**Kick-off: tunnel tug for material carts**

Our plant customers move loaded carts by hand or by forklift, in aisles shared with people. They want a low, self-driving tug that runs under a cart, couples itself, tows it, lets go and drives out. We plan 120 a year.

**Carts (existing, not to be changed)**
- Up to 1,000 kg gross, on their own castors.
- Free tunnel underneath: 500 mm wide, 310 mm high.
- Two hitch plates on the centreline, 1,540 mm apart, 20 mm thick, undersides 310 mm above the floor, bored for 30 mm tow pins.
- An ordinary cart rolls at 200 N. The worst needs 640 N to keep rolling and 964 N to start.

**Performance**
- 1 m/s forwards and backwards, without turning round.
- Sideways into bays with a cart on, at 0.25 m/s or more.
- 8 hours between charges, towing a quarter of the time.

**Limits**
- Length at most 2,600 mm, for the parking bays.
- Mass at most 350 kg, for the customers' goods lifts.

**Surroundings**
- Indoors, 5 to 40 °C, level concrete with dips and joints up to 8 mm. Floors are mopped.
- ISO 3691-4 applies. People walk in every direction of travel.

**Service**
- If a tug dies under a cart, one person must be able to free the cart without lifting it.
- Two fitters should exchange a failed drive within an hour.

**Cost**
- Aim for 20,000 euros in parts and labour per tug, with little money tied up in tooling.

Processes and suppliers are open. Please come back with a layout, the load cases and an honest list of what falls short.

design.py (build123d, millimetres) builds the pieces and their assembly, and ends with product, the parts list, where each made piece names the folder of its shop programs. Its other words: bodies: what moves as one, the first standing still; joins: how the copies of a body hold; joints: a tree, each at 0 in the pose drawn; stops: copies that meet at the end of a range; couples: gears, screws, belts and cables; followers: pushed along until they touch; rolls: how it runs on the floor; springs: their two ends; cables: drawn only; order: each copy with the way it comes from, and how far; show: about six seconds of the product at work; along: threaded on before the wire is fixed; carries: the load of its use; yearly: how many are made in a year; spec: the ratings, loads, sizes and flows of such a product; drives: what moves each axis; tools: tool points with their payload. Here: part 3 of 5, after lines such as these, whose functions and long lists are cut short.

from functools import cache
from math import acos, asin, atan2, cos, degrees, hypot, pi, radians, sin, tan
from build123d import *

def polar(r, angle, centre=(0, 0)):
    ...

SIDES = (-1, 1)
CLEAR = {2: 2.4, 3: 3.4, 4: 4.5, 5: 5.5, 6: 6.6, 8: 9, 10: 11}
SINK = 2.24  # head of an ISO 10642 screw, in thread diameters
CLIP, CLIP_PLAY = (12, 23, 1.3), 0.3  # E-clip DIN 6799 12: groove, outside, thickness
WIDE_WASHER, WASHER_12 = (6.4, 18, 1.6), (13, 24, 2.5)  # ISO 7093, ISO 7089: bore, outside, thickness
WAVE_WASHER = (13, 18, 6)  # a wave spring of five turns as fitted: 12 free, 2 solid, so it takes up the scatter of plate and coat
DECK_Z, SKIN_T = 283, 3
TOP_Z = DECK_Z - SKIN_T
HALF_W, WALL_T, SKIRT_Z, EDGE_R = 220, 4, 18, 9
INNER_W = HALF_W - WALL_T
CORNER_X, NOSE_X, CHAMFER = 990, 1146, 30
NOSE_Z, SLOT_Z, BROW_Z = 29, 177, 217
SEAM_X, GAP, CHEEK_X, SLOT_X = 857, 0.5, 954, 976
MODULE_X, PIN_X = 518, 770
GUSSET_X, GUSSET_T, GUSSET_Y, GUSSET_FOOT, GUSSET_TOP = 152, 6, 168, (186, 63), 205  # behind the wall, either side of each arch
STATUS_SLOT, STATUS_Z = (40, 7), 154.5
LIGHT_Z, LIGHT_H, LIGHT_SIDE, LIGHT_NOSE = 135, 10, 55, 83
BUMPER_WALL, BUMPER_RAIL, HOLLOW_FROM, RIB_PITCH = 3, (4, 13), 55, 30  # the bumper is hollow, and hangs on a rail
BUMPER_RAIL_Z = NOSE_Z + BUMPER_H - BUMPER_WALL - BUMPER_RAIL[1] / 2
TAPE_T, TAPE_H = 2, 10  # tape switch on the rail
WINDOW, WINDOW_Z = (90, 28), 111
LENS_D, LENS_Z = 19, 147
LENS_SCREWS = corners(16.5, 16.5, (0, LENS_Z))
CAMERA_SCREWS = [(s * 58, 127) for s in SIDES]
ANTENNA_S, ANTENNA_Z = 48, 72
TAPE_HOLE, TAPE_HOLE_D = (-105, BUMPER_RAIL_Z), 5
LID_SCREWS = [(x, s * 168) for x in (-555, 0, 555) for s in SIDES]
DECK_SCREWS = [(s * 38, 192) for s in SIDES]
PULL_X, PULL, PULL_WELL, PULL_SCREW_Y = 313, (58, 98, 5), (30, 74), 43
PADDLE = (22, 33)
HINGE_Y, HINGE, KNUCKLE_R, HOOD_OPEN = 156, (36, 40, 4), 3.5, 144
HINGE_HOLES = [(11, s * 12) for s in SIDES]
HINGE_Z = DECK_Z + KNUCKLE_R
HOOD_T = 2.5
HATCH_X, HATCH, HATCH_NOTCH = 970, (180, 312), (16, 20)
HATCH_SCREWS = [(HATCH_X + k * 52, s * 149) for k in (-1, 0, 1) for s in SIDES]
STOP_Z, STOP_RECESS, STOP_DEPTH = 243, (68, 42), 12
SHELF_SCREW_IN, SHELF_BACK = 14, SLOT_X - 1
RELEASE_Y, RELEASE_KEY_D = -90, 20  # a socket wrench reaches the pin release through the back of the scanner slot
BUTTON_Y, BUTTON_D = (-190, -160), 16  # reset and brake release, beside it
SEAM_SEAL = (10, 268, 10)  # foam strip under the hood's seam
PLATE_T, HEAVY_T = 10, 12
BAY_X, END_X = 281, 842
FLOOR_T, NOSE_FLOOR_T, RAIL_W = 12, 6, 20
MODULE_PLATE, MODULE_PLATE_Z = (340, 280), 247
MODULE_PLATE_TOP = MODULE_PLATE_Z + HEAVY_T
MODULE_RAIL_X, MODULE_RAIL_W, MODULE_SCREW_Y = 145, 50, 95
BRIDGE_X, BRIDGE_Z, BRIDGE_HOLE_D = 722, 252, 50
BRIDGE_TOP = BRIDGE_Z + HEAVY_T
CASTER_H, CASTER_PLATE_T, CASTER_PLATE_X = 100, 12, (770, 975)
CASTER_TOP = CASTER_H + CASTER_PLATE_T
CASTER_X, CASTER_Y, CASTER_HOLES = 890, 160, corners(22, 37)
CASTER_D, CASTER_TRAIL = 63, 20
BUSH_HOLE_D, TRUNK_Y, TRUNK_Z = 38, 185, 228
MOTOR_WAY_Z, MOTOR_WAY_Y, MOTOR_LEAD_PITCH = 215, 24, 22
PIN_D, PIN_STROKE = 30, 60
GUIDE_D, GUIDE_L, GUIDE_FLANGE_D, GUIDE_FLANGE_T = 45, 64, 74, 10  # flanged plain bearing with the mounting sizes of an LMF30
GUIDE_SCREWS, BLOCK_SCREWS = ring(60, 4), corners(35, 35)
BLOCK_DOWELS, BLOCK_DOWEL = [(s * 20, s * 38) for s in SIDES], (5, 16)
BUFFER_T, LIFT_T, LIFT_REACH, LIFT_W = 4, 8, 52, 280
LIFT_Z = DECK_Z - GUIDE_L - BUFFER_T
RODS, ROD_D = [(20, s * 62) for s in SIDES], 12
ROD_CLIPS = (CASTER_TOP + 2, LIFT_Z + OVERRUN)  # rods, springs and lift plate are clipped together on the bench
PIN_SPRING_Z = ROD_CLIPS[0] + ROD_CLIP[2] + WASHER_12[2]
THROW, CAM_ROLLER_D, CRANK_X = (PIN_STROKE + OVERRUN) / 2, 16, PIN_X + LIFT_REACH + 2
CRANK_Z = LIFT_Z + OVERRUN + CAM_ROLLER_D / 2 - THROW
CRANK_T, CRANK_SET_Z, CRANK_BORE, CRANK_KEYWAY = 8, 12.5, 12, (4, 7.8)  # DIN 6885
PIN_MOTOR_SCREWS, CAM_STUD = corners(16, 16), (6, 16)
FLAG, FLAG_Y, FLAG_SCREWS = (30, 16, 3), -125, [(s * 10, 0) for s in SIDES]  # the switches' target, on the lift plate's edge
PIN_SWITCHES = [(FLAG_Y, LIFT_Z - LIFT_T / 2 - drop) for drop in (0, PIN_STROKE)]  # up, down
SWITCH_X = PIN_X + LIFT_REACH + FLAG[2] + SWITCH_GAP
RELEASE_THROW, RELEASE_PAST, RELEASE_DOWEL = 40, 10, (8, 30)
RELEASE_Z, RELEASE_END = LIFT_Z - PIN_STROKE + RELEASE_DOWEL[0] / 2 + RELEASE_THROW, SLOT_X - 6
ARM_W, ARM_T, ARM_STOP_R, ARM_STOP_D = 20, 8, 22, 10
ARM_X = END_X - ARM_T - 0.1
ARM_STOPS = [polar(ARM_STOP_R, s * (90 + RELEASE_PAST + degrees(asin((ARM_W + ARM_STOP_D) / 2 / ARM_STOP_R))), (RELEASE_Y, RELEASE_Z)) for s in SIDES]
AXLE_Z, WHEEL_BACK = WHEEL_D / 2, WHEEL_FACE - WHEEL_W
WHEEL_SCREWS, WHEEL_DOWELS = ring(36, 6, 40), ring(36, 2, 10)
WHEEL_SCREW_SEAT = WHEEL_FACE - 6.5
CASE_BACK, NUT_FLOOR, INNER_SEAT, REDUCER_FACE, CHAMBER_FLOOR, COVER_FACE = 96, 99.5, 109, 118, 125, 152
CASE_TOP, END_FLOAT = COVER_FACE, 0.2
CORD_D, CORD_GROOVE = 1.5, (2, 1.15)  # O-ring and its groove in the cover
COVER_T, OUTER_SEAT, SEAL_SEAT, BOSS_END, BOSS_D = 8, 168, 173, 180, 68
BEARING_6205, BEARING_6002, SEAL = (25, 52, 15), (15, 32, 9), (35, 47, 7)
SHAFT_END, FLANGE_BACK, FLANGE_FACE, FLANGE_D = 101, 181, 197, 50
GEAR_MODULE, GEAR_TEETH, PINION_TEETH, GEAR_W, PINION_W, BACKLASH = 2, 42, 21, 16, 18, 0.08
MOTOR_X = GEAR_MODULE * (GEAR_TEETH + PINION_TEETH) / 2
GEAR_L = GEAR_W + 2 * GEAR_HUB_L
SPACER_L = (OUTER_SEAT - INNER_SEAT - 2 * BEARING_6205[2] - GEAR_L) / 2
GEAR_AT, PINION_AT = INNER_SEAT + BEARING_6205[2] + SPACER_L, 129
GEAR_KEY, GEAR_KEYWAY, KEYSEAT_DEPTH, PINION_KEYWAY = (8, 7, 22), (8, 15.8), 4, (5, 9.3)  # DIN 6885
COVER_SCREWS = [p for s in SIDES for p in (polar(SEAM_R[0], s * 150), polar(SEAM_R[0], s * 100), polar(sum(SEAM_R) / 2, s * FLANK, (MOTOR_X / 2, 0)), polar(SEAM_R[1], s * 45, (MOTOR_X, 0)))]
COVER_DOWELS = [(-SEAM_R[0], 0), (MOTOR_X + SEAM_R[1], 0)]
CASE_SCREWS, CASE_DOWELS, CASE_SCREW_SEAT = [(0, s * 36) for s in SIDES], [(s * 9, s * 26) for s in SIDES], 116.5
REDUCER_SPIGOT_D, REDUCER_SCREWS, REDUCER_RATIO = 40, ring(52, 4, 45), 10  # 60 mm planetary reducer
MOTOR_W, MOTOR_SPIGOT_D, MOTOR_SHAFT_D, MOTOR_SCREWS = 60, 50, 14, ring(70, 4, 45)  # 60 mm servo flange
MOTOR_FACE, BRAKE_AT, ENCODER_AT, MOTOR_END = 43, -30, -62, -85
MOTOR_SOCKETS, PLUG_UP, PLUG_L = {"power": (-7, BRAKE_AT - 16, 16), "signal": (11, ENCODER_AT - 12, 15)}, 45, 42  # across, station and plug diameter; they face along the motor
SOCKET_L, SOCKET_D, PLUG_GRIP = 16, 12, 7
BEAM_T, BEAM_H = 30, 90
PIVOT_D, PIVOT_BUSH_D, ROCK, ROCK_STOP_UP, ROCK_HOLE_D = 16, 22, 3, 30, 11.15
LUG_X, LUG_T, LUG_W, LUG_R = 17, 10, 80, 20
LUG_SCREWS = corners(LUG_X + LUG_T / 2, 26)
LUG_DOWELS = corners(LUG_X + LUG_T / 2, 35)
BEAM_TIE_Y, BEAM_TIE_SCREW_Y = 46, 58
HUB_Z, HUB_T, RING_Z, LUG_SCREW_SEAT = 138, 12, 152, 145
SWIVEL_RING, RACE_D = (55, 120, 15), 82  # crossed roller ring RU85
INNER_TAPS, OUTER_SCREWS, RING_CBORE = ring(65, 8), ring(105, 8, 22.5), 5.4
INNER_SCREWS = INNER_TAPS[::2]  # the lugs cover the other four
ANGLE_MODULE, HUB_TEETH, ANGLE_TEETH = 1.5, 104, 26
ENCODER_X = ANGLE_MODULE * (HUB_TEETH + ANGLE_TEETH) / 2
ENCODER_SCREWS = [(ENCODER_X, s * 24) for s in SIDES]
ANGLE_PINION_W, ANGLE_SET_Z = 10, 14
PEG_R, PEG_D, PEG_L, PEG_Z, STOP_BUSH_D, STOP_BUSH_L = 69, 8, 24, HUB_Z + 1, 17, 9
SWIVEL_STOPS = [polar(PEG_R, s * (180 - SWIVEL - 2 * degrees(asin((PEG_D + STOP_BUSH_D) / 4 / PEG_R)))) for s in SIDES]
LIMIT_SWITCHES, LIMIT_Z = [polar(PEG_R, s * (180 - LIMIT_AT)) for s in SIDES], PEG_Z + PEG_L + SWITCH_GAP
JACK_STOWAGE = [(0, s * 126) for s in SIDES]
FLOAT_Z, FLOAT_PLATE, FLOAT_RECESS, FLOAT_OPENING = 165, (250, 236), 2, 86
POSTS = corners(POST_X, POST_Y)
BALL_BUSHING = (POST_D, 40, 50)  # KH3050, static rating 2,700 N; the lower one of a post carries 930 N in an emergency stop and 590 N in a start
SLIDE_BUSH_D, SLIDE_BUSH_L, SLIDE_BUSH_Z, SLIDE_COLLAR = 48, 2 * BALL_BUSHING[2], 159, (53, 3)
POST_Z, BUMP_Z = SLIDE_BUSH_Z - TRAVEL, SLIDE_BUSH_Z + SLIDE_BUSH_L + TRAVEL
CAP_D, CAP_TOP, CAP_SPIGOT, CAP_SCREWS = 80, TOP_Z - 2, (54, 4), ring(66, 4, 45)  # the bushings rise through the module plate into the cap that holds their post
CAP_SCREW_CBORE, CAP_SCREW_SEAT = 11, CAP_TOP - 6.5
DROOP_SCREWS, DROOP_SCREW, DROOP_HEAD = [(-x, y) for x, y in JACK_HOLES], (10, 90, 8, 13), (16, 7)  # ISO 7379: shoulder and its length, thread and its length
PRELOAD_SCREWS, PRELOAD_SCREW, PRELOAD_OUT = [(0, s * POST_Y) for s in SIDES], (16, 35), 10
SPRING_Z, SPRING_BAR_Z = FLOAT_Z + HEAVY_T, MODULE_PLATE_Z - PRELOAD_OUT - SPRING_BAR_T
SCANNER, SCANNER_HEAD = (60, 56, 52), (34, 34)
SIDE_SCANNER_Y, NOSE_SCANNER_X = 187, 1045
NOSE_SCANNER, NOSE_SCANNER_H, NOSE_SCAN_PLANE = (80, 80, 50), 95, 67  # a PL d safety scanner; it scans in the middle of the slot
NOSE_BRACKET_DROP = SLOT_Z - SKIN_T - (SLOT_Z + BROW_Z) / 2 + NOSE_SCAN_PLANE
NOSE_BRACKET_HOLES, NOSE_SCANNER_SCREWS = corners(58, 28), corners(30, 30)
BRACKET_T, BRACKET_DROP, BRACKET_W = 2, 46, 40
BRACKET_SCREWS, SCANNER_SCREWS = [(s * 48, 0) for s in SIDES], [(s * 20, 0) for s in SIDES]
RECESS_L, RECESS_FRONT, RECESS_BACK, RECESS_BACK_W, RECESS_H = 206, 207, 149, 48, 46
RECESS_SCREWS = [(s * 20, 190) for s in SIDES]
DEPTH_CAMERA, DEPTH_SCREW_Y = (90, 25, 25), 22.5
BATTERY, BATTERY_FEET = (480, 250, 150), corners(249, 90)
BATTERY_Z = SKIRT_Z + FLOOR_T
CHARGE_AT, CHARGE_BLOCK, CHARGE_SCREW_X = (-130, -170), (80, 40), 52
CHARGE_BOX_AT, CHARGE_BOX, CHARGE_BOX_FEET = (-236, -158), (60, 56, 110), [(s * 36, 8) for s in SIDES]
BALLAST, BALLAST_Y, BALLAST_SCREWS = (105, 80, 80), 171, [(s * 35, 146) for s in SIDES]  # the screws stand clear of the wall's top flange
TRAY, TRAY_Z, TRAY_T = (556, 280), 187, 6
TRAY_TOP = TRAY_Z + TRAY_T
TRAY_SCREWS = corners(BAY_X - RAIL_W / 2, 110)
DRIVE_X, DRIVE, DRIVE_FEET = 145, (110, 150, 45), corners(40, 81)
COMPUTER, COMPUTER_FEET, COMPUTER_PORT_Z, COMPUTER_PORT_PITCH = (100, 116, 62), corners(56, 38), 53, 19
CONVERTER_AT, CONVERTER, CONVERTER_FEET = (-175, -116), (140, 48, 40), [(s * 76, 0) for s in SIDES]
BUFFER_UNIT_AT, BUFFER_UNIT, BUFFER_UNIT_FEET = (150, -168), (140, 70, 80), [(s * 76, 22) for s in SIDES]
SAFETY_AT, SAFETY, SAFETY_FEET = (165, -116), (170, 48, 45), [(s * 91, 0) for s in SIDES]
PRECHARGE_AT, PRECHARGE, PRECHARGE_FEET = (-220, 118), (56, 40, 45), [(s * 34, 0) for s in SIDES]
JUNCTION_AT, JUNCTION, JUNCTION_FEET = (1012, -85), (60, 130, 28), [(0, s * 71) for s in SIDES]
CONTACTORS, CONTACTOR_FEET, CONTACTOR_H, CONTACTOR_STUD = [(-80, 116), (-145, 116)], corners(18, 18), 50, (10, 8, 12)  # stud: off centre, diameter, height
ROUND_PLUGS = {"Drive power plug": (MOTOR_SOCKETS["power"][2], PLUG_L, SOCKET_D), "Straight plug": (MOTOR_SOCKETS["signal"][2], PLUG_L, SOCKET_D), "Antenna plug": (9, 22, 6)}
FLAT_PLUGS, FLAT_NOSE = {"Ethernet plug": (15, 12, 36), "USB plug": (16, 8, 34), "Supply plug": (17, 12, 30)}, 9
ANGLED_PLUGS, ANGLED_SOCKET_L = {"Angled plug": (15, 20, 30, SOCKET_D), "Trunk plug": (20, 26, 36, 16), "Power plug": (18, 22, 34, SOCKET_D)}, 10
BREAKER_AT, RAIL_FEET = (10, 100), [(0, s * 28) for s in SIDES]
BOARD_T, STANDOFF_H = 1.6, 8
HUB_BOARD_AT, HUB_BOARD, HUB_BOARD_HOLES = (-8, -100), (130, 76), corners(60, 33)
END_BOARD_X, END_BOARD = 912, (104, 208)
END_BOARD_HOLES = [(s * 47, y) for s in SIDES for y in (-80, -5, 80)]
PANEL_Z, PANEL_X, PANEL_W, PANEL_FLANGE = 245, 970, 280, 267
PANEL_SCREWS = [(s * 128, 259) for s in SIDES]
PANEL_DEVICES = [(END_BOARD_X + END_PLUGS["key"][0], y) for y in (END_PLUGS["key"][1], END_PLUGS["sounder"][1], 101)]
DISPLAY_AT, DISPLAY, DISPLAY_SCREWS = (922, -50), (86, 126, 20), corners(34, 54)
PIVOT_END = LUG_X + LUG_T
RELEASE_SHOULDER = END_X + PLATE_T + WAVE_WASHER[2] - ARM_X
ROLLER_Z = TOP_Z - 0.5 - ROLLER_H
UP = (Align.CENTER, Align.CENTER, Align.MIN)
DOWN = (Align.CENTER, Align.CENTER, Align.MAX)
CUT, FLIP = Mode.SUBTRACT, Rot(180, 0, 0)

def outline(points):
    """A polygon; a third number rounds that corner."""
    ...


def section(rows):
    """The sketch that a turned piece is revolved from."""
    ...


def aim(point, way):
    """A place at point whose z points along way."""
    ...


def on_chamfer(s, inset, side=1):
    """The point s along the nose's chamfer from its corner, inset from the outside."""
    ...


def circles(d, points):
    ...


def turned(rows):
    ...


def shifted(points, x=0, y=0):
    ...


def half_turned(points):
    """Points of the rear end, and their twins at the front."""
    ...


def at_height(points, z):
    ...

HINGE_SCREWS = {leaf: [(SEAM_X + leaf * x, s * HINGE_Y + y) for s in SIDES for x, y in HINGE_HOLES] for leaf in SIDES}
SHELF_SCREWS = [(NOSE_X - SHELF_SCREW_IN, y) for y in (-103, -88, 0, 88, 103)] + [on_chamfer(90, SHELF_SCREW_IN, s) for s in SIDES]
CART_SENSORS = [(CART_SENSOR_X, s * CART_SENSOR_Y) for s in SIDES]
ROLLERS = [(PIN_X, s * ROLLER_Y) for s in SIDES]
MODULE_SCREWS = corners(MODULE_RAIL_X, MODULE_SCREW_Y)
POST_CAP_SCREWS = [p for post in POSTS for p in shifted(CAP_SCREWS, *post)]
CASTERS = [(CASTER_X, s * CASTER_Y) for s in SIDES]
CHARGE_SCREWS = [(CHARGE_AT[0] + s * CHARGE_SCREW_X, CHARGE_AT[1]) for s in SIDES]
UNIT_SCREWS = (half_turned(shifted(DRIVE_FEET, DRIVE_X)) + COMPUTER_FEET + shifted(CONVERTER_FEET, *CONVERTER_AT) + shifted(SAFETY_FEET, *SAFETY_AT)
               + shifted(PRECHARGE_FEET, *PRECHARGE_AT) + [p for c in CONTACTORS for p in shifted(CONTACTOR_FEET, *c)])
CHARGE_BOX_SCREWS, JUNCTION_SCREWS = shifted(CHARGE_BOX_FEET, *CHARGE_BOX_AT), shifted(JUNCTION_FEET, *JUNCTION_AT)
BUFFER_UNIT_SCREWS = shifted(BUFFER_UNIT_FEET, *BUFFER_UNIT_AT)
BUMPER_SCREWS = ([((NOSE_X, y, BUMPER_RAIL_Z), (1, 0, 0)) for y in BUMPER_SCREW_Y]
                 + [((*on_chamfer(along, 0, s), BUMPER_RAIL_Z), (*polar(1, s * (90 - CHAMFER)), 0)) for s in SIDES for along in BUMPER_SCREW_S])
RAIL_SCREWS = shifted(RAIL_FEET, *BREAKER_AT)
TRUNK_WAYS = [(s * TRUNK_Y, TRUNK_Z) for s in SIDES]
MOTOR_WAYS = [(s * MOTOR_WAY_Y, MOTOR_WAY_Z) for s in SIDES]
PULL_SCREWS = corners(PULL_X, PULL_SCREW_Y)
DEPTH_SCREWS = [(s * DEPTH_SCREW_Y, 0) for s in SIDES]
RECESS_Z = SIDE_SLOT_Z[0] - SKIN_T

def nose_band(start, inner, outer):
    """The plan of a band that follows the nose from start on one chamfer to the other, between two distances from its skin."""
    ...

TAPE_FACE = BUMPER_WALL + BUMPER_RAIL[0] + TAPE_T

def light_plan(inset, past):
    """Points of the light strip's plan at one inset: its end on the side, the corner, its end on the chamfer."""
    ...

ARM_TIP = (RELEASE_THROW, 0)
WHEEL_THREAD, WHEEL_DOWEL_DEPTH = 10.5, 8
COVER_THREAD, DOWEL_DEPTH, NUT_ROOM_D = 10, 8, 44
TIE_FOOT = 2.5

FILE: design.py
def race(inner):
    bore, outside, h = SWIVEL_RING
    d = RACE_D + (0 if inner else 0.1)
    way = [(d, 0), (d, 4), (d + 7, h / 2), (d, h - 4), (d, h)]
    with BuildPart() as part:
        revolve(section((way, [(bore, 0, 0.5), (bore, h, 0.5)]) if inner else ([(outside, 0, 0.5), (outside, h, 0.5)], way)), Axis.Z)
        with Locations(*[Pos(x, y) * FLIP for x, y in (INNER_TAPS if inner else OUTER_SCREWS)]):
            if inner:
                Hole(5 / 2)
            else:
                CounterBoreHole(CLEAR[5] / 2, 9.5 / 2, RING_CBORE)
    return part.part


@cache
def make_inner_race():
    return race(True)


@cache
def make_outer_race():
    return race(False)


ENCODER_H = 33


@cache
def make_swivel_encoder():
    with BuildPart() as encoder:
        with BuildSketch():
            Circle(19)
            SlotOverall(58, 14, rotation=90)
            add(circles(CLEAR[3], shifted(ENCODER_SCREWS, -ENCODER_X)), mode=CUT)
        extrude(amount=-4)
        revolve(section(([(36, 0), (36, ENCODER_H, 1.5)], [])), Axis.Z)
        revolve(section(([(6.04, -4), (6.04, 5), (14, 5), (14, 12.2)], [])), Axis.Z, mode=CUT)
    return encoder.part


@cache
def make_encoder_shaft():
    with BuildPart() as shaft:
        revolve(section(([(6, HUB_Z + 1 - FLOAT_Z, 0.3), (6, 5.1), (13.8, 5.1), (13.8, 12.1)], [])), Axis.Z)
        with Locations((2.5, 0, -8)):
            Box(2, 6, 20, align=(Align.MIN, Align.CENTER, Align.MAX), mode=CUT)
    return shaft.part


@cache
def make_sensor(d, length):
    """A threaded barrel sensor, its face on z = 0."""
    return turned(([(d, 0, 0.5), (d, length - 5), (0.7 * d, length - 5), (0.7 * d, length, 0.5)], []))


@cache
def make_pin_guide():
    with BuildPart() as guide:
        revolve(section(([(GUIDE_D, -GUIDE_L, 0.8), (GUIDE_D, -GUIDE_FLANGE_T), (GUIDE_FLANGE_D, -GUIDE_FLANGE_T), (GUIDE_FLANGE_D, 0, 0.8)], [(PIN_D, -GUIDE_L, 0.5), (PIN_D, 0, 0.5)])), Axis.Z)
        with Locations(*GUIDE_SCREWS):
            CounterBoreHole(CLEAR[6] / 2, 11 / 2, 6.1, GUIDE_FLANGE_T)
    return guide.part


PIN_MOTOR_END, PIN_MOTOR_MID = 128, 24


@cache
def make_pin_motor():
    with BuildPart() as motor:
        with BuildSketch():
            with Locations((10, 0)):
                RectangleRounded(80, 60, 8)
        extrude(amount=2 * PIN_MOTOR_MID)
        with Locations(aim((45, 0, PIN_MOTOR_MID), (1, 0, 0))):
            Cylinder(PIN_MOTOR_MID - 1, PIN_MOTOR_END - 45, align=UP)
        revolve(section(([(CRANK_BORE + 0.04, 0), (CRANK_BORE + 0.04, 12), (44, 12), (44, 26.2)], [])), Axis.Z, mode=CUT)
        with Locations(*PIN_MOTOR_SCREWS):
            Hole(4 / 2, 10)
    return motor.part


@cache
def make_pin_motor_shaft():
    reach, d = END_X + PLATE_T - CRANK_X - 0.5, CRANK_BORE - 0.02
    with BuildPart() as shaft:
        revolve(section(([(d, -reach, 0.5), (d, 12.1), (43.8, 12.1), (43.8, 26.1)], [])), Axis.Z)
        with BuildSketch(Plane.YZ.offset(3.5)):
            with Locations((0, 8 - reach)):
                SlotOverall(14, CRANK_KEYWAY[0] - 0.03, rotation=90)  # h9
        extrude(amount=CRANK_KEYWAY[0])
    return shaft.part


@cache
def make_cam_roller():
    return turned(([(CAM_ROLLER_D, -12, 0.5), (CAM_ROLLER_D, -1, 0.5), (11, -1), (11, 0), (CAM_STUD[0], 0), (*CAM_STUD, 0.5)], []))


@cache
def make_caster_top():
    with BuildPart() as top:
        with BuildSketch():
            RectangleRounded(64, 94, 8)
            add(circles(CLEAR[8], CASTER_HOLES), mode=CUT)
        extrude(amount=-4)
        revolve(section(([(20, -19), (20, -16.05), (12, -16.05), (12, -10), (56, -10, 2), (56, -4)], [])), Axis.Z)
    return top.part


CASTER_DROP = CASTER_H - CASTER_D / 2


@cache
def make_caster_fork():
    with BuildPart() as fork:
        revolve(section(([(56, -16), (56, -10.05, 2)], [(12.1, -16), (12.1, -10.05)])), Axis.Z)
        for s in SIDES:
            with BuildSketch(Plane.XZ.offset(s * 18.5)):
                add(outline([(18, -15), (-19, -15), (-CASTER_TRAIL - 16, -CASTER_DROP - 10, 8), (-CASTER_TRAIL + 8, -CASTER_DROP - 10, 8)]))
            extrude(amount=1.5, both=True)
        with Locations((-CASTER_TRAIL, 0, -CASTER_DROP)):
            Cylinder(5, 46, rotation=(90, 0, 0))
    return fork.part


@cache
def make_caster_wheel():
    return turned(([(CASTER_D, -15, 3), (CASTER_D, 15, 3), (24, 15), (24, 16.9)], [(10.1, -15), (10.1, 16.9)]))


def hinge_leaf(leaf):
    """leaf -1 lies on the deck, leaf 1 on the hood; the pin is the y axis."""
    width, length, t = HINGE
    step = length / 5
    with BuildPart() as part:
        with Locations((leaf * (width / 2 + KNUCKLE_R + 0.3) / 2, 0, -KNUCKLE_R)):
            Box(width / 2 - KNUCKLE_R - 0.3, length, t, align=UP)
        for k in (-2, 0, 2) if leaf < 0 else (-1, 1):
            with Locations((0, k * step, 0)):
                Cylinder(KNUCKLE_R - 0.3, step - 0.1 * (leaf > 0), rotation=(90, 0, 0))
            with Locations((leaf * KNUCKLE_R, k * step, -1)):
                Box(KNUCKLE_R, step - 0.1 * (leaf > 0), 3)
        Cylinder(1.5, length, rotation=(90, 0, 0), mode=Mode.ADD if leaf < 0 else CUT)
        with Locations(*[(leaf * x, y, t - KNUCKLE_R) for x, y in HINGE_HOLES]):
            CounterSinkHole(CLEAR[3] / 2, SINK * 3 / 2, t, 90)
    return part.part


@cache
def make_fixed_leaf():
    return hinge_leaf(-1)


@cache
def make_moving_leaf():
    return hinge_leaf(1)


@cache
def make_pull():
    with BuildPart() as pull:
        with BuildSketch():
            RectangleRounded(*PULL[:2], 2)
        extrude(amount=PULL[2])
        chamfer(pull.edges().group_by(Axis.Z)[-1], 0.8)
        with BuildSketch():
            RectangleRounded(*PULL_WELL, 3)
        extrude(amount=-16)
        with BuildSketch(Plane.XY.offset(PULL[2])):
            RectangleRounded(PULL_WELL[0] - 6, PULL_WELL[1] - 5, 2)
        extrude(amount=-19, mode=CUT)
        with BuildSketch(Plane.XY.offset(PULL[2] - 0.5)):
            with Locations((0, -PADDLE[1] / 2 - GAP)):
                RectangleRounded(*PADDLE, 1.5)
        extrude(amount=-19)
        with Locations(*[(0, s * PULL_SCREW_Y) for s in SIDES]):
            Hole(3 / 2, 4)
    return pull.part


@cache
def make_stop_button():
    with BuildPart() as button:
        revolve(section(([(22, -18), (22, 0), (29, 0), (29, 9, 1), (20, 9), (20, 13), (35, 13, 1), (35, 27, 2)], [])), Axis.Z)
        with Locations((0, 0, 13)):
            with PolarLocations(18.2, 24):
                Cylinder(1.2, 14, align=UP, mode=CUT)
    return button.part


@cache
def make_stop_contacts():
    with BuildPart() as block:
        with BuildSketch():
            RectangleRounded(42, 32, 3)
        extrude(amount=-45)
        Hole(22 / 2, 18)
    return block.part


DEVICE_DEPTH = 40


@cache
def make_panel_device(height, d=22):
    return turned(([(d - 2, -DEVICE_DEPTH), (d - 2, -14), (d, -14), (d, 0), (d + 7, 0), (d + 7, 6, 1), (d - 1, 6), (d - 1, height, 1.5)], []))


@cache
def make_display():
    with BuildPart() as display:
        with BuildSketch():
            RectangleRounded(*DISPLAY[:2], 4)
        extrude(amount=DISPLAY[2])
        with Locations((0, 0, DISPLAY[2])):
            Box(56, 96, 2, mode=CUT)
        with Locations(*DISPLAY_SCREWS):
            Hole(3 / 2, 7)
    return display.part


@cache
def make_scanner():
    d, h = SCANNER_HEAD
    with BuildPart() as scanner:
        with BuildSketch():
            RectangleRounded(*SCANNER[:2], 5)
        extrude(amount=SCANNER[2])
        chamfer(scanner.edges().group_by(Axis.Z)[-1], 1)
        with Locations((0, 0, SCANNER[2])):
            add(turned(([(d + 4, 0), (d + 4, 3, 1), (d, 3), (d, h, 2)], [])))
        with Locations(*SCANNER_SCREWS):
            Hole(3 / 2, 7)
    return scanner.part


@cache
def make_nose_scanner():
    foot, brim = NOSE_SCANNER[2], NOSE_SCANNER_H - 12
    with BuildPart() as scanner:
        with BuildSketch():
            RectangleRounded(*NOSE_SCANNER[:2], 5)
        extrude(amount=foot)
        chamfer(scanner.edges().group_by(Axis.Z)[-1], 1)
        revolve(section(([(56, foot), (66, brim), (70, brim), (70, NOSE_SCANNER_H, 2)], [])), Axis.Z)
        with Locations(*NOSE_SCANNER_SCREWS):
            Hole(4 / 2, 8)
    return scanner.part


@cache
def make_depth_camera():
    with BuildPart() as camera:
        with BuildSketch():
            SlotOverall(*DEPTH_CAMERA[:2])
        extrude(amount=-DEPTH_CAMERA[2])
        with Locations((-30, 0), (-8, 0), (20, 0), (33, 0)):
            Hole(4.5, 1)
        with Locations(*at_height(DEPTH_SCREWS, -DEPTH_CAMERA[2])):
            Hole(3 / 2, 6)
    return camera.part


@cache
def make_camera():
    with BuildPart() as camera:
        with BuildSketch():
            RectangleRounded(40, 40, 3)
        extrude(amount=-22)
        revolve(section(([(LENS_D - 1, 0), (LENS_D - 1, WALL_T + 0.5, 0.5)], [])), Axis.Z)
        with Locations((0, 0, WALL_T + 0.5)):
            Hole(6, 1.5)
        with Locations(*shifted(LENS_SCREWS, 0, -LENS_Z)):
            Hole(2 / 2, 6)
    return camera.part


@cache
def make_antenna():
    with BuildPart() as antenna:
        revolve(section(([(12, -13, 0.8), (12, 0), (24, 0), (24, 25, 4)], [])), Axis.Z)
        with Locations((-4, 0, 18)):
            Box(20, 5, 16, mode=CUT)
        with Locations(aim((7, 0, 13), (1, 0, 0))):
            add(turned(([(19, 0), (21, 12), (21, 50), (17, 100, 3)], [])))
    return antenna.part


@cache
def make_light_strip():
    with BuildPart() as led:
        extrude(outline(light_plan(2 * WALL_T, 0) + light_plan(2 * WALL_T + 2, 0)[::-1]), 4, both=True)
    return led.part


@cache
def make_tape_switch():
    with BuildPart() as tape:
        extrude(nose_band(HOLLOW_FROM + 2, TAPE_FACE - TAPE_T, TAPE_FACE), TAPE_H / 2, both=True)
    return tape.part


def flat_nose(kind):
    """The part of a flat plug that goes into its socket."""
    return (FLAT_PLUGS[kind][0] - 4, FLAT_PLUGS[kind][1] - 3, FLAT_NOSE)


@cache
def keyed_socket(kind):
    """The socket of an angled plug, with two keyways that clock the plug's tail."""
    d = ANGLED_PLUGS[kind][-1]
    with BuildPart() as socket:
        Cylinder(d / 2, ANGLED_SOCKET_L, align=UP)
        with Locations(*[(s * d / 2, 0) for s in SIDES]):
            Box(3, 2, ANGLED_SOCKET_L, align=UP, mode=CUT)
    return socket.part


@cache
def make_plug(kind):
    """A plug as it sits: its unit's wall is the plane z = 0, and an angled one's cable leaves along x."""
    with BuildPart() as plug:
        if kind in FLAT_PLUGS:
            Box(*FLAT_PLUGS[kind], align=UP)
            chamfer(plug.edges().group_by(Axis.Z)[-1], 1.2)
            Box(*flat_nose(kind), align=DOWN)
        elif kind in ROUND_PLUGS:
            d, length, socket = ROUND_PLUGS[kind]
            start = SOCKET_L - PLUG_GRIP
            revolve(section(([(d, start, 0.5), (d, start + length - 10), (d - 4, start + length)], [])), Axis.Z)
            Cylinder(socket / 2, SOCKET_L, align=UP, mode=CUT)
        else:
            d, height, reach, _ = ANGLED_PLUGS[kind]
            revolve(section(([(d, ANGLED_SOCKET_L - PLUG_GRIP, 0.5), (d, height + d / 2, 1)], [])), Axis.Z)
            with Locations(aim((0, 0, height), (1, 0, 0))):
                add(turned(([(d - 3, 0), (d - 3, reach - 10), (d - 6, reach)], [])))
            add(keyed_socket(kind), mode=CUT)
    return plug.part


def housing(size, feet, terminals=(), fins=0, screw_d=4, ports=()):
    """A unit in its case, with ears for its screws, terminals as (place on the case, way out) and ports as (kind of plug, its place)."""
    with BuildPart() as case:
        with BuildSketch():
            RectangleRounded(*size[:2], 3)
        extrude(amount=size[2])
        with BuildSketch():
            with Locations(*feet):
                RectangleRounded(2 * screw_d + 6, 2 * screw_d + 6, 2)
            add(circles(CLEAR[screw_d], feet), mode=CUT)
        extrude(amount=3)
        if fins:
            with Locations((0, 0, size[2])):
                with GridLocations(0, 6, 1, fins):
                    Box(size[0] * 0.4, 3, 8, mode=CUT)
        for place, way in terminals:
            with Locations(aim(place, way)):
                Box(12, 12, 2)
        for kind, place in ports:
            with Locations(place):
                if kind in FLAT_PLUGS:
                    Box(*flat_nose(kind), align=DOWN, mode=CUT)
                elif kind in ROUND_PLUGS:
                    Cylinder(ROUND_PLUGS[kind][-1] / 2, SOCKET_L, align=UP)
                else:
                    add(keyed_socket(kind))
    return case.part


BATTERY_BOX = (120, 141, 116)


@cache
def make_battery():
    with BuildPart() as battery:
        add(housing(BATTERY, BATTERY_FEET, screw_d=6))
        with Locations(*at_height(half_turned([BATTERY_BOX[:2]]), BATTERY_BOX[2])):
            Box(30, 32, 40, align=DOWN)
        with Locations(*at_height(half_turned([(170, 0)]), BATTERY[2])):
            Box(40, 110, 40, mode=CUT)
            Cylinder(5, 110, rotation=(90, 0, 0), align=(Align.CENTER, Align.MAX, Align.CENTER))
    return battery.part


@cache
def make_charge_block():
    with BuildPart() as block:
        with BuildSketch(Plane.XY.offset(-FLOOR_T - 2)):
            RectangleRounded(*CHARGE_BLOCK, 3)
        extrude(amount=FLOOR_T + 23)
        with BuildSketch():
            RectangleRounded(2 * CHARGE_SCREW_X + 14, CHARGE_BLOCK[1], 3)
            add(circles(CLEAR[4], shifted(CHARGE_SCREWS, -CHARGE_AT[0], -CHARGE_AT[1])), mode=CUT)
        extrude(amount=4)
        with Locations(*[(s * 20, 0, -FLOOR_T - 2) for s in SIDES]):
            Box(28, 30, 4)
    return block.part


def on_top(kind, size, x, y, tail=0):
    return kind, Pos(x, y, size[2]) * Rot(0, 0, tail)


def on_end(kind, size, y, z, turn=0):
    return kind, Rot(0, 0, turn) * Location(Plane.YZ.offset(size[0] / 2)) * Pos(y, z)


def motor_lead_z(side, lane):
    return MOTOR_WAY_Z + side * lane * MOTOR_LEAD_PITCH / 2


# Plugs on top of a unit under the lid are angled, so that their cables leave level; with the lid off they pull straight up.
TOPWARD = (0, 0, 1)
MOTOR_LEADS = {"power": ("Drive power plug", 1), "signal": ("Straight plug", -1)}  # plug and lane
DRIVE_PORTS = {**{f"{name} {s}": on_end(kind, DRIVE, s * MOTOR_WAY_Y, motor_lead_z(s, lane) - TRAY_TOP) for name, (kind, lane) in MOTOR_LEADS.items() for s in SIDES},
               "minus": on_top("Power plug", DRIVE, 44, 0, 90), "plus": on_top("Power plug", DRIVE, 20, 0, 90), "link": on_top("Angled plug", DRIVE, -4, 0, 180),
               "safety": on_top("Angled plug", DRIVE, -4, -24), "hub": on_top("Angled plug", DRIVE, -4, 24, 180)}
DRIVE_TAILS = [{"minus": 0, "plus": 0, "link": 0, "safety": 0, "hub": 0}, {"minus": 180, "plus": 180, "link": 0, "safety": 180}]  # rear, front: an angled plug's housing is fitted to its insert either way round
NOSE_PORTS = {"antenna": "Antenna plug", "nose scanner": "Ethernet plug", "depth camera": "USB plug", "camera": "USB plug"}
COMPUTER_ROWS = [{"supply": "Supply plug", "side scanner": "Ethernet plug", **NOSE_PORTS}, {"side scanner": "Ethernet plug", "display": "USB plug", **NOSE_PORTS}]
COMPUTER_PORTS = {f"{name} {e}": on_end(kind, COMPUTER, (k - 2.5) * COMPUTER_PORT_PITCH, COMPUTER_PORT_Z, 180 * e) for e, row in enumerate(COMPUTER_ROWS) for k, (name, kind) in enumerate(row.items())}
SAFETY_PORTS = {**{name: on_top("Angled plug", SAFETY, -36 + 22 * k, 12, 90) for k, name in enumerate(("front drive", "precharge", "contactor 2", "contactor 1", "rear drive", "far scanner"))},
                "front trunk": on_top("Trunk plug", SAFETY, -62, 12, 180), "supply": on_top("Angled plug", SAFETY, -72, -13, 180),
                "near scanner": on_top("Angled plug", SAFETY, -46, -11, -90), "rear trunk": on_top("Trunk plug", SAFETY, -18, -12)}
PRECHARGE_PORTS = {"in": (18, 12), "out": (18, -3), "coil": (0, -12)}
JUNCTION_PORTS = {**{name: on_top("Straight plug", JUNCTION, x, y) for name, (x, y) in {"stop": (15, -48), "reset": (-15, -16), "brake": (15, -16), "pin": (-15, 16), "scanner": (15, 16), "enable": (-15, 48)}.items()},
                  "bumper": on_top("Angled plug", JUNCTION, 15, 48)}
JUNCTION_TRUNK, BUFFER_TERMINAL = (-15, -48), (-60, 20)
CONVERTER_TERMINALS = {"in": (-50, -10), "minus": (36, -10), "plus": (52, -10)}


@cache
def make_servo_drive():
    return housing(DRIVE, DRIVE_FEET, ports=DRIVE_PORTS.values())


@cache
def make_computer():
    return housing(COMPUTER, COMPUTER_FEET, fins=16, ports=COMPUTER_PORTS.values())


@cache
def make_converter():
    return housing(CONVERTER, CONVERTER_FEET, [((x, y, CONVERTER[2]), TOPWARD) for x, y in CONVERTER_TERMINALS.values()], 6)


@cache
def make_buffer_unit():
    return housing(BUFFER_UNIT, BUFFER_UNIT_FEET, [((*BUFFER_TERMINAL, BUFFER_UNIT[2]), TOPWARD)])


@cache
def make_safety_controller():
    return housing(SAFETY, SAFETY_FEET, ports=SAFETY_PORTS.values())


@cache
def make_junction_box():
    return housing(JUNCTION, JUNCTION_FEET, [((*JUNCTION_TRUNK, JUNCTION[2]), TOPWARD)], ports=JUNCTION_PORTS.values())


@cache
def make_precharge_unit():
    return housing(PRECHARGE, PRECHARGE_FEET, [((x, y, PRECHARGE[2]), TOPWARD) for x, y in PRECHARGE_PORTS.values()])


@cache
def make_charge_box():
    side = [((CHARGE_BOX[0] / 2, y, z), (1, 0, 0)) for y, z in ((-12, 55), (17, 96))]
    return housing(CHARGE_BOX, CHARGE_BOX_FEET, side + [((0, -20, CHARGE_BOX[2]), TOPWARD)])


@cache
def make_contactor():
    with BuildPart() as contactor:
        with BuildSketch():
            RectangleRounded(46, 46, 4)
            add(circles(CLEAR[4], CONTACTOR_FEET), mode=CUT)
        extrude(amount=3)
        revolve(section(([(38, 3), (38, CONTACTOR_H, 2)], [])), Axis.Z)
        with Locations(*[(s * CONTACTOR_STUD[0], 0, CONTACTOR_H) for s in SIDES]):
            Cylinder(CONTACTOR_STUD[1] / 2, CONTACTOR_STUD[2], align=UP)
    return contactor.part


@cache
def make_din_rail():
    """Top-hat rail 35 x 7.5, IEC 60715."""
    with BuildPart() as rail:
        with BuildSketch(Plane.XZ):
            half = [(13.5, 0), (13.5, 6.5), (17.5, 6.5), (17.5, 7.5), (12.5, 7.5), (12.5, 1)]
            add(outline(half + [(-x, z) for x, z in half[::-1]]))
        extrude(amount=38, both=True)
        with Locations(*RAIL_FEET):
            Hole(CLEAR[4] / 2)
    return rail.part


@cache
def make_breakers():
    with BuildPart() as block:
        with BuildSketch(Plane.XZ):
            half = [(17.5, 7.5), (17.5, 6.5), (15.5, 6.5), (15.5, 3), (40, 3), (40, 62), (22, 62), (22, 73)]
            add(outline(half + [(-x, z) for x, z in half[::-1]]))
        extrude(amount=36, both=True)
        with Locations(*[(6, s * 18, 73) for s in SIDES]):
            Box(8, 28, 6, align=UP)
    return block.part


# ---------------------------------------------------------------- where every copy stands

ENDS = [Rot(0, 0, 0), Rot(0, 0, 180)]  # rear, front
FRONT = ENDS[1:]
ONE = ENDS[:1]


def across(x):
    """Own z along the hull, own x across it."""
    return Location(Plane.YZ.offset(x))


def each(frames, *places):
    return [frame * place for frame in frames for place in places]


def on(frames, points, z=0, turn=Location()):
    return each(frames, *[Pos(x, y, z) * turn for x, y in points])


def up(frames, z):
    return each(frames, Pos(0, 0, z))


MODULES = each(ENDS, Pos(MODULE_X, 0, 0))
AXLES = each(MODULES, *[end * Location(Plane((0, 0, AXLE_Z), (1, 0, 0), (0, 1, 0))) for end in ENDS])
MOTORS = each(AXLES, Pos(MOTOR_X, 0, 0))
PIVOTS = each(MODULES, across(0) * Pos(0, AXLE_Z, 0))
PINS = each(ENDS, Pos(PIN_X, 0, 0))
RELEASES = each(ENDS, across(ARM_X) * Pos(RELEASE_Y, RELEASE_Z) * Rot(0, 0, 90 + RELEASE_PAST))
CRANKS = each(ENDS, across(0) * Pos(0, CRANK_Z, 0))
NOSES = each(ENDS, across(NOSE_X))
ENCODERS = each(MODULES, Pos(ENCODER_X, 0, 0) * Rot(0, 0, 180 / ANGLE_TEETH))
SCANNERS = each(ENDS, Pos(0, SIDE_SCANNER_Y, RECESS_Z))
NOSE_SCANNERS = each(ENDS, Pos(NOSE_SCANNER_X, 0, SLOT_Z - SKIN_T) * Rot(0, 0, -90))
FLAGS = each(ENDS, across(PIN_X + LIFT_REACH) * Pos(*PIN_SWITCHES[0]))
ANTENNAS = each(ENDS, Location(Plane((*on_chamfer(ANTENNA_S, 0, -1), ANTENNA_Z), (*polar(1, CHAMFER), 0), (*polar(1, CHAMFER - 90), 0))))
LIGHTS = each(ENDS, Pos(0, 0, LIGHT_Z) * FLIP, Pos(0, 0, LIGHT_Z))
HINGES = on(ENDS, [(SEAM_X, s * HINGE_Y) for s in SIDES], HINGE_Z)
CASTER_PLACES = on(ONE, half_turned(CASTERS), CASTER_H)
STOPS = each(NOSES, Pos(0, STOP_Z, -HOOD_T))
PANEL_TOP = PANEL_Z + BRACKET_T
BOARD_Z = {"end": CASTER_TOP + STANDOFF_H, "hub": TRAY_TOP + STANDOFF_H}
END_BOARD_POSTS, HUB_BOARD_POSTS = shifted(END_BOARD_HOLES, END_BOARD_X), shifted(HUB_BOARD_HOLES, *HUB_BOARD_AT)
SWITCH_L, SAFETY_SWITCH_L, CART_SENSOR_L = 46, 70, 44
STOP_LEAD_X, STOP_LEAD_Y, STOP_LEAD_OFF = SEAM_X + 16, (100, -148), 9.5  # the stop button's lead runs beside the hinge line, so that opening the hood only twists it
LOOP_X, LOOP_Y = (MODULE_X - 130, MODULE_X - 190), 140  # the motor leads' slack loop
SENSOR_LANE_Y, TRUNK_LANE_Y = 8 - TRUNK_Y, -5 - TRUNK_Y
BEAM_LEAD_UP = 7
TIES = {"Motor cable tie": (MOTOR_WAY_Z - TRAY_TOP, 8.2, MOTOR_LEAD_PITCH + 8.2), "Sensor cable tie": (BRIDGE_Z - TRUNK_Z, 4.2, 22.2), "Stop cable tie": (STOP_LEAD_OFF, 5.2, 5.2),
        "Loop cable tie": (MODULE_PLATE_TOP - MOTOR_WAY_Z, 12, MOTOR_LEAD_PITCH + 12)}
BEAM_TIE = (BEAM_LEAD_UP, 17.2, 8.2, BEAM_TIE_SCREW_Y - BEAM_TIE_Y)
BEAM_TOPS = each(MODULES, *[end * Pos(0, 0, AXLE_Z + BEAM_H / 2) for end in ENDS])
SHELF_BACKS = each(ENDS, across(SHELF_BACK) * Pos(0, RELEASE_Z))
DRIVES, JUNCTIONS = on(ENDS, [(DRIVE_X, 0)], TRAY_TOP), on(ENDS, [JUNCTION_AT], NOSE_Z + NOSE_FLOOR_T)
# Every plug by (unit, port), with its kind and place
PLUGS = {**{(f"drive {e}", name): (kind, DRIVES[e] * place * Rot(0, 0, tails.get(name, 0))) for e, tails in enumerate(DRIVE_TAILS) for name, (kind, place) in DRIVE_PORTS.items() if kind in ROUND_PLUGS or name in tails},
         **{("computer", name): (kind, Pos(0, 0, TRAY_TOP) * place) for name, (kind, place) in COMPUTER_PORTS.items()},
         **{("safety", name): (kind, Pos(*SAFETY_AT, TRAY_TOP) * place) for name, (kind, place) in SAFETY_PORTS.items()},
         **{(f"junction {e}", name): (kind, JUNCTIONS[e] * place) for e in range(2) for name, (kind, place) in JUNCTION_PORTS.items()}}

PLACES = {
    "Side wall": ENDS,
    "Gusset": each(MODULES, *[end * across(x) for end in ENDS for x in (-GUSSET_X - GUSSET_T, GUSSET_X)]),

    "Nose": ENDS,
    "Nose floor": up(ENDS, NOSE_Z),
    "Splash wall": each(ENDS, across(CASTER_PLATE_X[1] - HEAVY_T)),
    "Ledge": up(ENDS, SLOT_Z - SKIN_T - WALL_T),
    "Bulkhead": each(ENDS, across(BAY_X)),
    "End bulkhead": each(ENDS, across(END_X)),
    "Floor plate": up(ONE, SKIRT_Z),
    "Tray rail": on(ENDS, [(BAY_X - RAIL_W / 2, 0)], TRAY_Z - PLATE_T),
    "Module rail": on(MODULES, [(s * MODULE_RAIL_X, 0) for s in SIDES], MODULE_PLATE_TOP),
    "Module plate": up(MODULES, MODULE_PLATE_Z),
    "Module screw": on(MODULES, MODULE_SCREWS, MODULE_PLATE_Z, FLIP),
    "Jack screw": on(MODULES, JACK_STOWAGE, MODULE_PLATE_TOP),
    "Pin bridge": up(PINS, BRIDGE_Z),
    "Caster plate": up(ENDS, CASTER_H),
    "Cable bush": each(ENDS, *on([across(BAY_X)], TRUNK_WAYS + MOTOR_WAYS, PLATE_T), *on([across(END_X)], TRUNK_WAYS, PLATE_T)),
    "Seam seal": on(ENDS, [(END_X + PLATE_T + SEAM_SEAL[0] / 2, 0)], TOP_Z - SEAM_SEAL[2]),
    "Deck": up(ONE, TOP_Z),
    "Deck screw": on(ENDS, DECK_SCREWS, DECK_Z),
    "Block screw": on(PINS, BLOCK_SCREWS, DECK_Z),
    "Lid": up(ONE, TOP_Z),
    "Lid screw": on(ONE, LID_SCREWS, DECK_Z),
    "Pull": on(ENDS, [(PULL_X, 0)], DECK_Z),
    "Pull screw": on(ONE, PULL_SCREWS, TOP_Z, FLIP),
    "Hood": ENDS,
    "Rear hood plate": up(ONE, TOP_Z),
    "Front hood plate": up(FRONT, TOP_Z),
    "Hatch": on(FRONT, [(HATCH_X, 0)], TOP_Z),
    "Hatch screw": on(FRONT, HATCH_SCREWS, DECK_Z),
    "Fixed leaf": HINGES,
    "Moving leaf": HINGES,
    "Hinge screw": on(ENDS, HINGE_SCREWS[-1], DECK_Z + HINGE[2]),
    "Hood screw": on(ENDS, HINGE_SCREWS[1], DECK_Z + HINGE[2]),
    "Hinge nut": on(ENDS, HINGE_SCREWS[1], TOP_Z - HOOD_T, FLIP),
    "Hatch nut": on(FRONT, HATCH_SCREWS, TOP_Z - HOOD_T, FLIP),
    "Stop bracket": STOPS,
    "Stop button": up(STOPS, -STOP_DEPTH),
    "Stop contacts": up(STOPS, -STOP_DEPTH - BRACKET_T),
    "Shelf": up(ENDS, SLOT_Z - SKIN_T),
    "Shelf screw": on(ENDS, SHELF_SCREWS, SLOT_Z),
    "Reset button": on(SHELF_BACKS, [(BUTTON_Y[0], 0)]),
    "Brake button": on(SHELF_BACKS, [(BUTTON_Y[1], 0)]),
    "Button nut": on(SHELF_BACKS, [(y, 0) for y in BUTTON_Y], -SKIN_T - 4),
    "Scanner tray": up(ENDS, RECESS_Z),
    "Recess roof": up(ENDS, RECESS_Z + SKIN_T + RECESS_H),
    "Recess screw": on(ENDS, RECESS_SCREWS, TOP_Z),
    "Status lens": each(ENDS, Location(Plane.XZ.offset(INNER_W)) * Pos(0, STATUS_Z)),
    "Scanner bracket": SCANNERS,
    "Scanner": up(SCANNERS, -BRACKET_DROP),
    "Scanner screw": on(SCANNERS, SCANNER_SCREWS, -BRACKET_DROP - BRACKET_T, FLIP),
    "Bracket screw": on(SCANNERS, BRACKET_SCREWS, -BRACKET_T, FLIP),
    "Nose bracket": NOSE_SCANNERS,
    "Nose scanner": up(NOSE_SCANNERS, -NOSE_BRACKET_DROP),
    "Nose scanner screw": on(NOSE_SCANNERS, NOSE_SCANNER_SCREWS, -NOSE_BRACKET_DROP - BRACKET_T, FLIP),
    "Nose bracket screw": on(NOSE_SCANNERS, NOSE_BRACKET_HOLES, -BRACKET_T, FLIP),
    "Window": on(NOSES, [(0, WINDOW_Z)], -WALL_T),
    "Depth camera": on(NOSES, [(0, WINDOW_Z)], -WALL_T),
    "Camera bracket": on(NOSES, [(0, WINDOW_Z)], -WALL_T),
    "Depth camera screw": on(NOSES, shifted(DEPTH_SCREWS, 0, WINDOW_Z), -WALL_T - DEPTH_CAMERA[2] - BRACKET_T, FLIP),
    "Nose screw": on(NOSES, CAMERA_SCREWS),
    "Camera bracket nut": on(NOSES, CAMERA_SCREWS, -WALL_T - BRACKET_T, FLIP),
    "Camera": on(NOSES, [(0, LENS_Z)], -WALL_T),
    "Camera screw": on(NOSES, LENS_SCREWS),
    "Antenna": ANTENNAS,
    "Antenna nut": up(ANTENNAS, -WALL_T - 6),
    "Diffuser": LIGHTS,
    "Light strip": LIGHTS,
    "Tape switch": up(ENDS, BUMPER_RAIL_Z),
    "Bumper rail": up(ENDS, BUMPER_RAIL_Z),
    "Bumper screw": each(ENDS, *[aim(*screw) * Pos(0, 0, -WALL_T) * FLIP for screw in BUMPER_SCREWS]),
    "Bumper": up(ENDS, NOSE_Z),
    "Lead grommet": on(NOSES, [TAPE_HOLE], -WALL_T),
    "Roller": on(ENDS, ROLLERS, ROLLER_Z),
    "Roller outer ring": on(ENDS, ROLLERS, ROLLER_Z),
    "Roller inner ring": on(ENDS, ROLLERS, ROLLER_Z),
    "Roller spacer": on(ENDS, ROLLERS, BRIDGE_TOP),
    "Roller cap": on(ENDS, ROLLERS, DECK_Z),
    "Roller screw": on(ENDS, ROLLERS, DECK_Z),
    "Caster top": CASTER_PLACES,
    "Caster fork": CASTER_PLACES,
    "Caster wheel": each(CASTER_PLACES, Pos(-CASTER_TRAIL, 0, -CASTER_DROP) * Rot(90, 0, 0)),
    "Caster screw": on(CASTER_PLACES, CASTER_HOLES, -4, FLIP),
    "Pin block": up(PINS, BRIDGE_TOP),
    "Block dowel": on(PINS, BLOCK_DOWELS, BRIDGE_TOP - DOWEL_DEPTH),
    "Pin guide": up(PINS, DECK_Z),
    "Guide screw": on(PINS, GUIDE_SCREWS, DECK_Z - 6.1),
    "Tow pin": up(PINS, LIFT_Z),
    "Lift plate": up(PINS, LIFT_Z - LIFT_T),
    "Switch flag": FLAGS,
    "Flag screw": on(FLAGS, FLAG_SCREWS, FLAG[2]),
    "Pin buffer": up(PINS, LIFT_Z),
    "Pin circlip": up(PINS, LIFT_Z - LIFT_T - CLIP_PLAY - CLIP[2]),
    "Pin rod": on(PINS, RODS, CASTER_TOP),
    "Rod screw": on(PINS, RODS, CASTER_H, FLIP),
    "Rod clip": each(PINS, *[Pos(x, y, z) for z in ROD_CLIPS for x, y in RODS]),
    "Rod washer": on(PINS, RODS, PIN_SPRING_Z - WASHER_12[2]),
    "Pin spring": on(PINS, RODS, PIN_SPRING_Z),
    "Pin motor": up(CRANKS, END_X + PLATE_T),
    "Pin motor shaft": up(CRANKS, END_X + PLATE_T),
    "Pin motor screw": on(CRANKS, PIN_MOTOR_SCREWS, END_X, FLIP),
    "Crank": up(CRANKS, CRANK_X),
    "Crank set screw": each(CRANKS, aim((0, -CRANK_BORE / 2 - 8, CRANK_X + CRANK_SET_Z), (0, -1, 0))),
    "Cam roller": on(CRANKS, [(0, THROW)], CRANK_X),
    "Cam roller nut": on(CRANKS, [(0, THROW)], CRANK_X + CRANK_T),
    "Pin safety switch": on(each(ENDS, across(0)), PIN_SWITCHES[:1], SWITCH_X),
    "Pin switch": on(each(ENDS, across(0)), PIN_SWITCHES[1:], SWITCH_X),
    "Pin switch nut": on(each(ENDS, across(0)), PIN_SWITCHES, END_X + PLATE_T),
    "Release shaft": RELEASES,
    "Release wave washer": up(RELEASES, RELEASE_SHOULDER - WAVE_WASHER[2]),
    "Release arm": RELEASES,
    "Release dowel": on(RELEASES, [ARM_TIP], ARM_T - 0.5 - RELEASE_DOWEL[1]),
    "Release washer": up(RELEASES, -WIDE_WASHER[2]),
    "Release screw": each(RELEASES, Pos(0, 0, -WIDE_WASHER[2]) * FLIP),
    "Release stop": on(each(ENDS, across(END_X)), ARM_STOPS, 0, FLIP),
    "Post": on(MODULES, POSTS, POST_Z),
    "Post cap": on(MODULES, POSTS),
    "Post cap screw": on(MODULES, POST_CAP_SCREWS, CAP_SCREW_SEAT),
    "Post screw": on(MODULES, POSTS, CAP_TOP),
    "Droop screw": on(MODULES, DROOP_SCREWS, MODULE_PLATE_Z - DROOP_SCREW[1], FLIP),
    "Preload screw": on(MODULES, PRELOAD_SCREWS, MODULE_PLATE_Z - PRELOAD_OUT + PRELOAD_SCREW[1]),
    "Preload nut": on(MODULES, PRELOAD_SCREWS, MODULE_PLATE_TOP),
    "Spring bar": on(MODULES, PRELOAD_SCREWS, SPRING_BAR_Z),
    "Module spring": on(MODULES, POSTS, SPRING_Z),
    "Float plate": up(MODULES, FLOAT_Z),
    "Slide bush": on(MODULES, POSTS, SLIDE_BUSH_Z),
    "Ball bushing": each(on(MODULES, POSTS, SLIDE_BUSH_Z), Location(), Pos(0, 0, SLIDE_BUSH_L - BALL_BUSHING[2])),
    "Outer race": up(MODULES, RING_Z),
    "Inner race": up(MODULES, RING_Z),
    "Outer race screw": on(MODULES, OUTER_SCREWS, RING_Z + RING_CBORE, FLIP),
    "Inner race screw": on(MODULES, INNER_SCREWS, HUB_Z, FLIP),
    "Stop bush": on(MODULES, SWIVEL_STOPS, FLOAT_Z - STOP_BUSH_L),
    "Stop bush screw": on(MODULES, SWIVEL_STOPS, FLOAT_Z - STOP_BUSH_L, FLIP),
    "Limit switch": on(MODULES, LIMIT_SWITCHES, LIMIT_Z),
    "Limit switch nut": on(MODULES, LIMIT_SWITCHES, FLOAT_Z + HEAVY_T),
    "Swivel encoder": on(MODULES, [(ENCODER_X, 0)], FLOAT_Z),
    "Encoder shaft": up(ENCODERS, FLOAT_Z),
    "Encoder screw": on(MODULES, ENCODER_SCREWS, FLOAT_Z - 4, FLIP),
    "Angle pinion": up(ENCODERS, HUB_Z + 1),
    "Angle set screw": each(up(ENCODERS, HUB_Z + 1 + ANGLE_SET_Z), aim((8.5, 0, 0), (1, 0, 0)), aim((0, 9, 0), (0, 1, 0))),
    "Swivel hub": MODULES,
    "Hub liner": MODULES,
    "Swivel peg": on(MODULES, [(-PEG_R, 0)], PEG_Z),
    "Lug": each(PIVOTS, Pos(0, 0, -PIVOT_END), Pos(0, 0, LUG_X)),
    "Lug dowel": on(MODULES, LUG_DOWELS, HUB_Z - DOWEL_DEPTH),
    "Lug screw": on(MODULES, LUG_SCREWS, LUG_SCREW_SEAT),
    "Pivot pin": PIVOTS,
    "Pivot circlip": up(PIVOTS, -PIVOT_END - CLIP_PLAY - CLIP[2]),
    "Rock stop": on(PIVOTS, [(0, ROCK_STOP_UP)], -25),
    "Beam": up(MODULES, AXLE_Z),
    "Pivot bush": each(PIVOTS, FLIP, Location()),
    "Beam cable tie": on(BEAM_TOPS, [(0, BEAM_TIE_Y)], 0, Rot(0, 0, 90)),
    "Beam tie screw": on(BEAM_TOPS, [(0, BEAM_TIE_SCREW_Y)], TIE_FOOT),
    "Case dowel": on(AXLES, CASE_DOWELS, CASE_BACK - DOWEL_DEPTH),
    "Gear case": AXLES,
    "Case screw": on(AXLES, CASE_SCREWS, CASE_SCREW_SEAT),
    "Reducer case": MOTORS,
    "Reducer input": MOTORS,
    "Reducer output": MOTORS,
    "Reducer screw": on(MOTORS, REDUCER_SCREWS, CHAMBER_FLOOR),
    "Motor stator": MOTORS,
    "Motor rotor": MOTORS,
    "Motor brake": MOTORS,
    "Motor encoder": MOTORS,
    "Motor screw": on(MOTORS, MOTOR_SCREWS, MOTOR_FACE - 8, FLIP),
    **{f"Motor {kind} plug": on(MOTORS, [(x, -PLUG_UP)], at + SOCKET_L - PLUG_GRIP) for kind, (x, at, _) in MOTOR_SOCKETS.items()},
    "Pinion": up(MOTORS, PINION_AT),
    "Pinion washer": up(MOTORS, PINION_AT + PINION_W),
    "Pinion screw": up(MOTORS, PINION_AT + PINION_W + 1.5),
    "Cover dowel": on(AXLES, COVER_DOWELS, CASE_TOP - DOWEL_DEPTH),
    "Case seal": up(AXLES, COVER_FACE + CORD_GROOVE[1] / 2),
    "Case cover": AXLES,
    "Cover screw": on(AXLES, COVER_SCREWS, COVER_FACE + COVER_T),
    "Shaft seal": up(AXLES, SEAL_SEAT),
    "Bearing outer ring": each(AXLES, Pos(0, 0, OUTER_SEAT - BEARING_6205[2]), Pos(0, 0, INNER_SEAT)),
    "Bearing inner ring": each(AXLES, Pos(0, 0, OUTER_SEAT - BEARING_6205[2]), Pos(0, 0, INNER_SEAT)),
    "Wheel shaft": AXLES,
    "Gear spacer": each(AXLES, Pos(0, 0, GEAR_AT + GEAR_L), Pos(0, 0, GEAR_AT - SPACER_L)),
    "Gear key": on(AXLES, [(BEARING_6205[0] / 2 - KEYSEAT_DEPTH, 0)], GEAR_AT + GEAR_L / 2),
    "Wheel gear": up(AXLES, GEAR_AT),
    "Lock nut": up(AXLES, INNER_SEAT - 7),
    "Wheel dowel": on(AXLES, WHEEL_DOWELS, FLANGE_FACE - WHEEL_DOWEL_DEPTH),
    "Wheel": AXLES,
    "Tread": AXLES,
    "Wheel screw": on(AXLES, WHEEL_SCREWS, WHEEL_SCREW_SEAT),
    "Cart sensor": on(ENDS, CART_SENSORS, DECK_Z - 1, FLIP),
    "Cart sensor nut": on(ENDS, CART_SENSORS, MODULE_PLATE_TOP),
    "Charge block": on(ONE, [CHARGE_AT], BATTERY_Z),
    "Charge block screw": on(ONE, CHARGE_SCREWS, BATTERY_Z + 4),
    "Charge box": on(ONE, [CHARGE_BOX_AT], BATTERY_Z),
    "Charge box screw": on(ONE, CHARGE_BOX_SCREWS, BATTERY_Z + 3),
    "Buffer unit": on(ONE, [BUFFER_UNIT_AT], BATTERY_Z),
    "Buffer unit screw": on(ONE, BUFFER_UNIT_SCREWS, BATTERY_Z + 3),
    "Ballast": up(ENDS, BATTERY_Z),
    "Ballast screw": on(ENDS, BALLAST_SCREWS, BATTERY_Z + BALLAST[2]),
    "Junction box": JUNCTIONS,
    "Junction box screw": on(ENDS, JUNCTION_SCREWS, NOSE_Z + NOSE_FLOOR_T + 3),
    "Battery": up(ONE, BATTERY_Z),
    "Battery screw": on(ONE, BATTERY_FEET, BATTERY_Z + 3),
    "Electronics tray": up(ONE, TRAY_Z),
    "Tray screw": on(ONE, TRAY_SCREWS, TRAY_TOP),
    "Servo drive": DRIVES,
    "Computer": up(ONE, TRAY_TOP),
    "Converter": on(ONE, [CONVERTER_AT], TRAY_TOP),
    "Safety controller": on(ONE, [SAFETY_AT], TRAY_TOP),
    "Contactor": on(ONE, CONTACTORS, TRAY_TOP),
    "Precharge unit": on(ONE, [PRECHARGE_AT], TRAY_TOP),
    "Unit screw": on(ONE, UNIT_SCREWS, TRAY_TOP + 3),
    "DIN rail": on(ONE, [BREAKER_AT], TRAY_TOP),
    "Rail screw": on(ONE, RAIL_SCREWS, TRAY_TOP + 1),
    "Breakers": on(ONE, [BREAKER_AT], TRAY_TOP),
    "Hub standoff": on(ONE, HUB_BOARD_POSTS, TRAY_TOP),
    "Hub board": on(ONE, [HUB_BOARD_AT], BOARD_Z["hub"]),
    "Hub board screw": on(ONE, HUB_BOARD_POSTS, BOARD_Z["hub"] + BOARD_T),
    "End standoff": on(ENDS, END_BOARD_POSTS, CASTER_TOP),
    "End board": on(ENDS, [(END_BOARD_X, 0)], BOARD_Z["end"]),
    "End board screw": on(ENDS, END_BOARD_POSTS, BOARD_Z["end"] + BOARD_T),
    "Control panel": FRONT,
    "Panel screw": on(each(FRONT, across(END_X)), PANEL_SCREWS, PLATE_T + BRACKET_T),
    "Display": on(FRONT, [DISPLAY_AT], PANEL_TOP),
    "Display screw": on(FRONT, shifted(DISPLAY_SCREWS, *DISPLAY_AT), PANEL_Z, FLIP),
    "Main switch": on(FRONT, PANEL_DEVICES[:1], PANEL_TOP),
    "Sounder": on(FRONT, PANEL_DEVICES[1:2], PANEL_TOP),
    "Charge socket": on(FRONT, PANEL_DEVICES[2:], PANEL_TOP),
    "Panel nut": on(FRONT, PANEL_DEVICES, PANEL_Z - 5),
    "Motor cable tie": on(ENDS, [(BAY_X - 13, s * MOTOR_WAY_Y) for s in SIDES], TRAY_TOP),
    "Loop cable tie": on(ENDS, [(sum(LOOP_X) / 2, s * LOOP_Y) for s in SIDES], MODULE_PLATE_TOP, FLIP),
    "Sensor cable tie": on(ENDS, [(PIN_X - 20, SENSOR_LANE_Y)], BRIDGE_Z, FLIP),
    "Stop cable tie": each(ENDS, Pos(STOP_LEAD_X, STOP_LEAD_Y[0], TOP_Z - HOOD_T) * FLIP * Rot(0, 0, 90), across(END_X + PLATE_T) * Pos(STOP_LEAD_Y[1], 190) * Rot(0, 0, 90)),
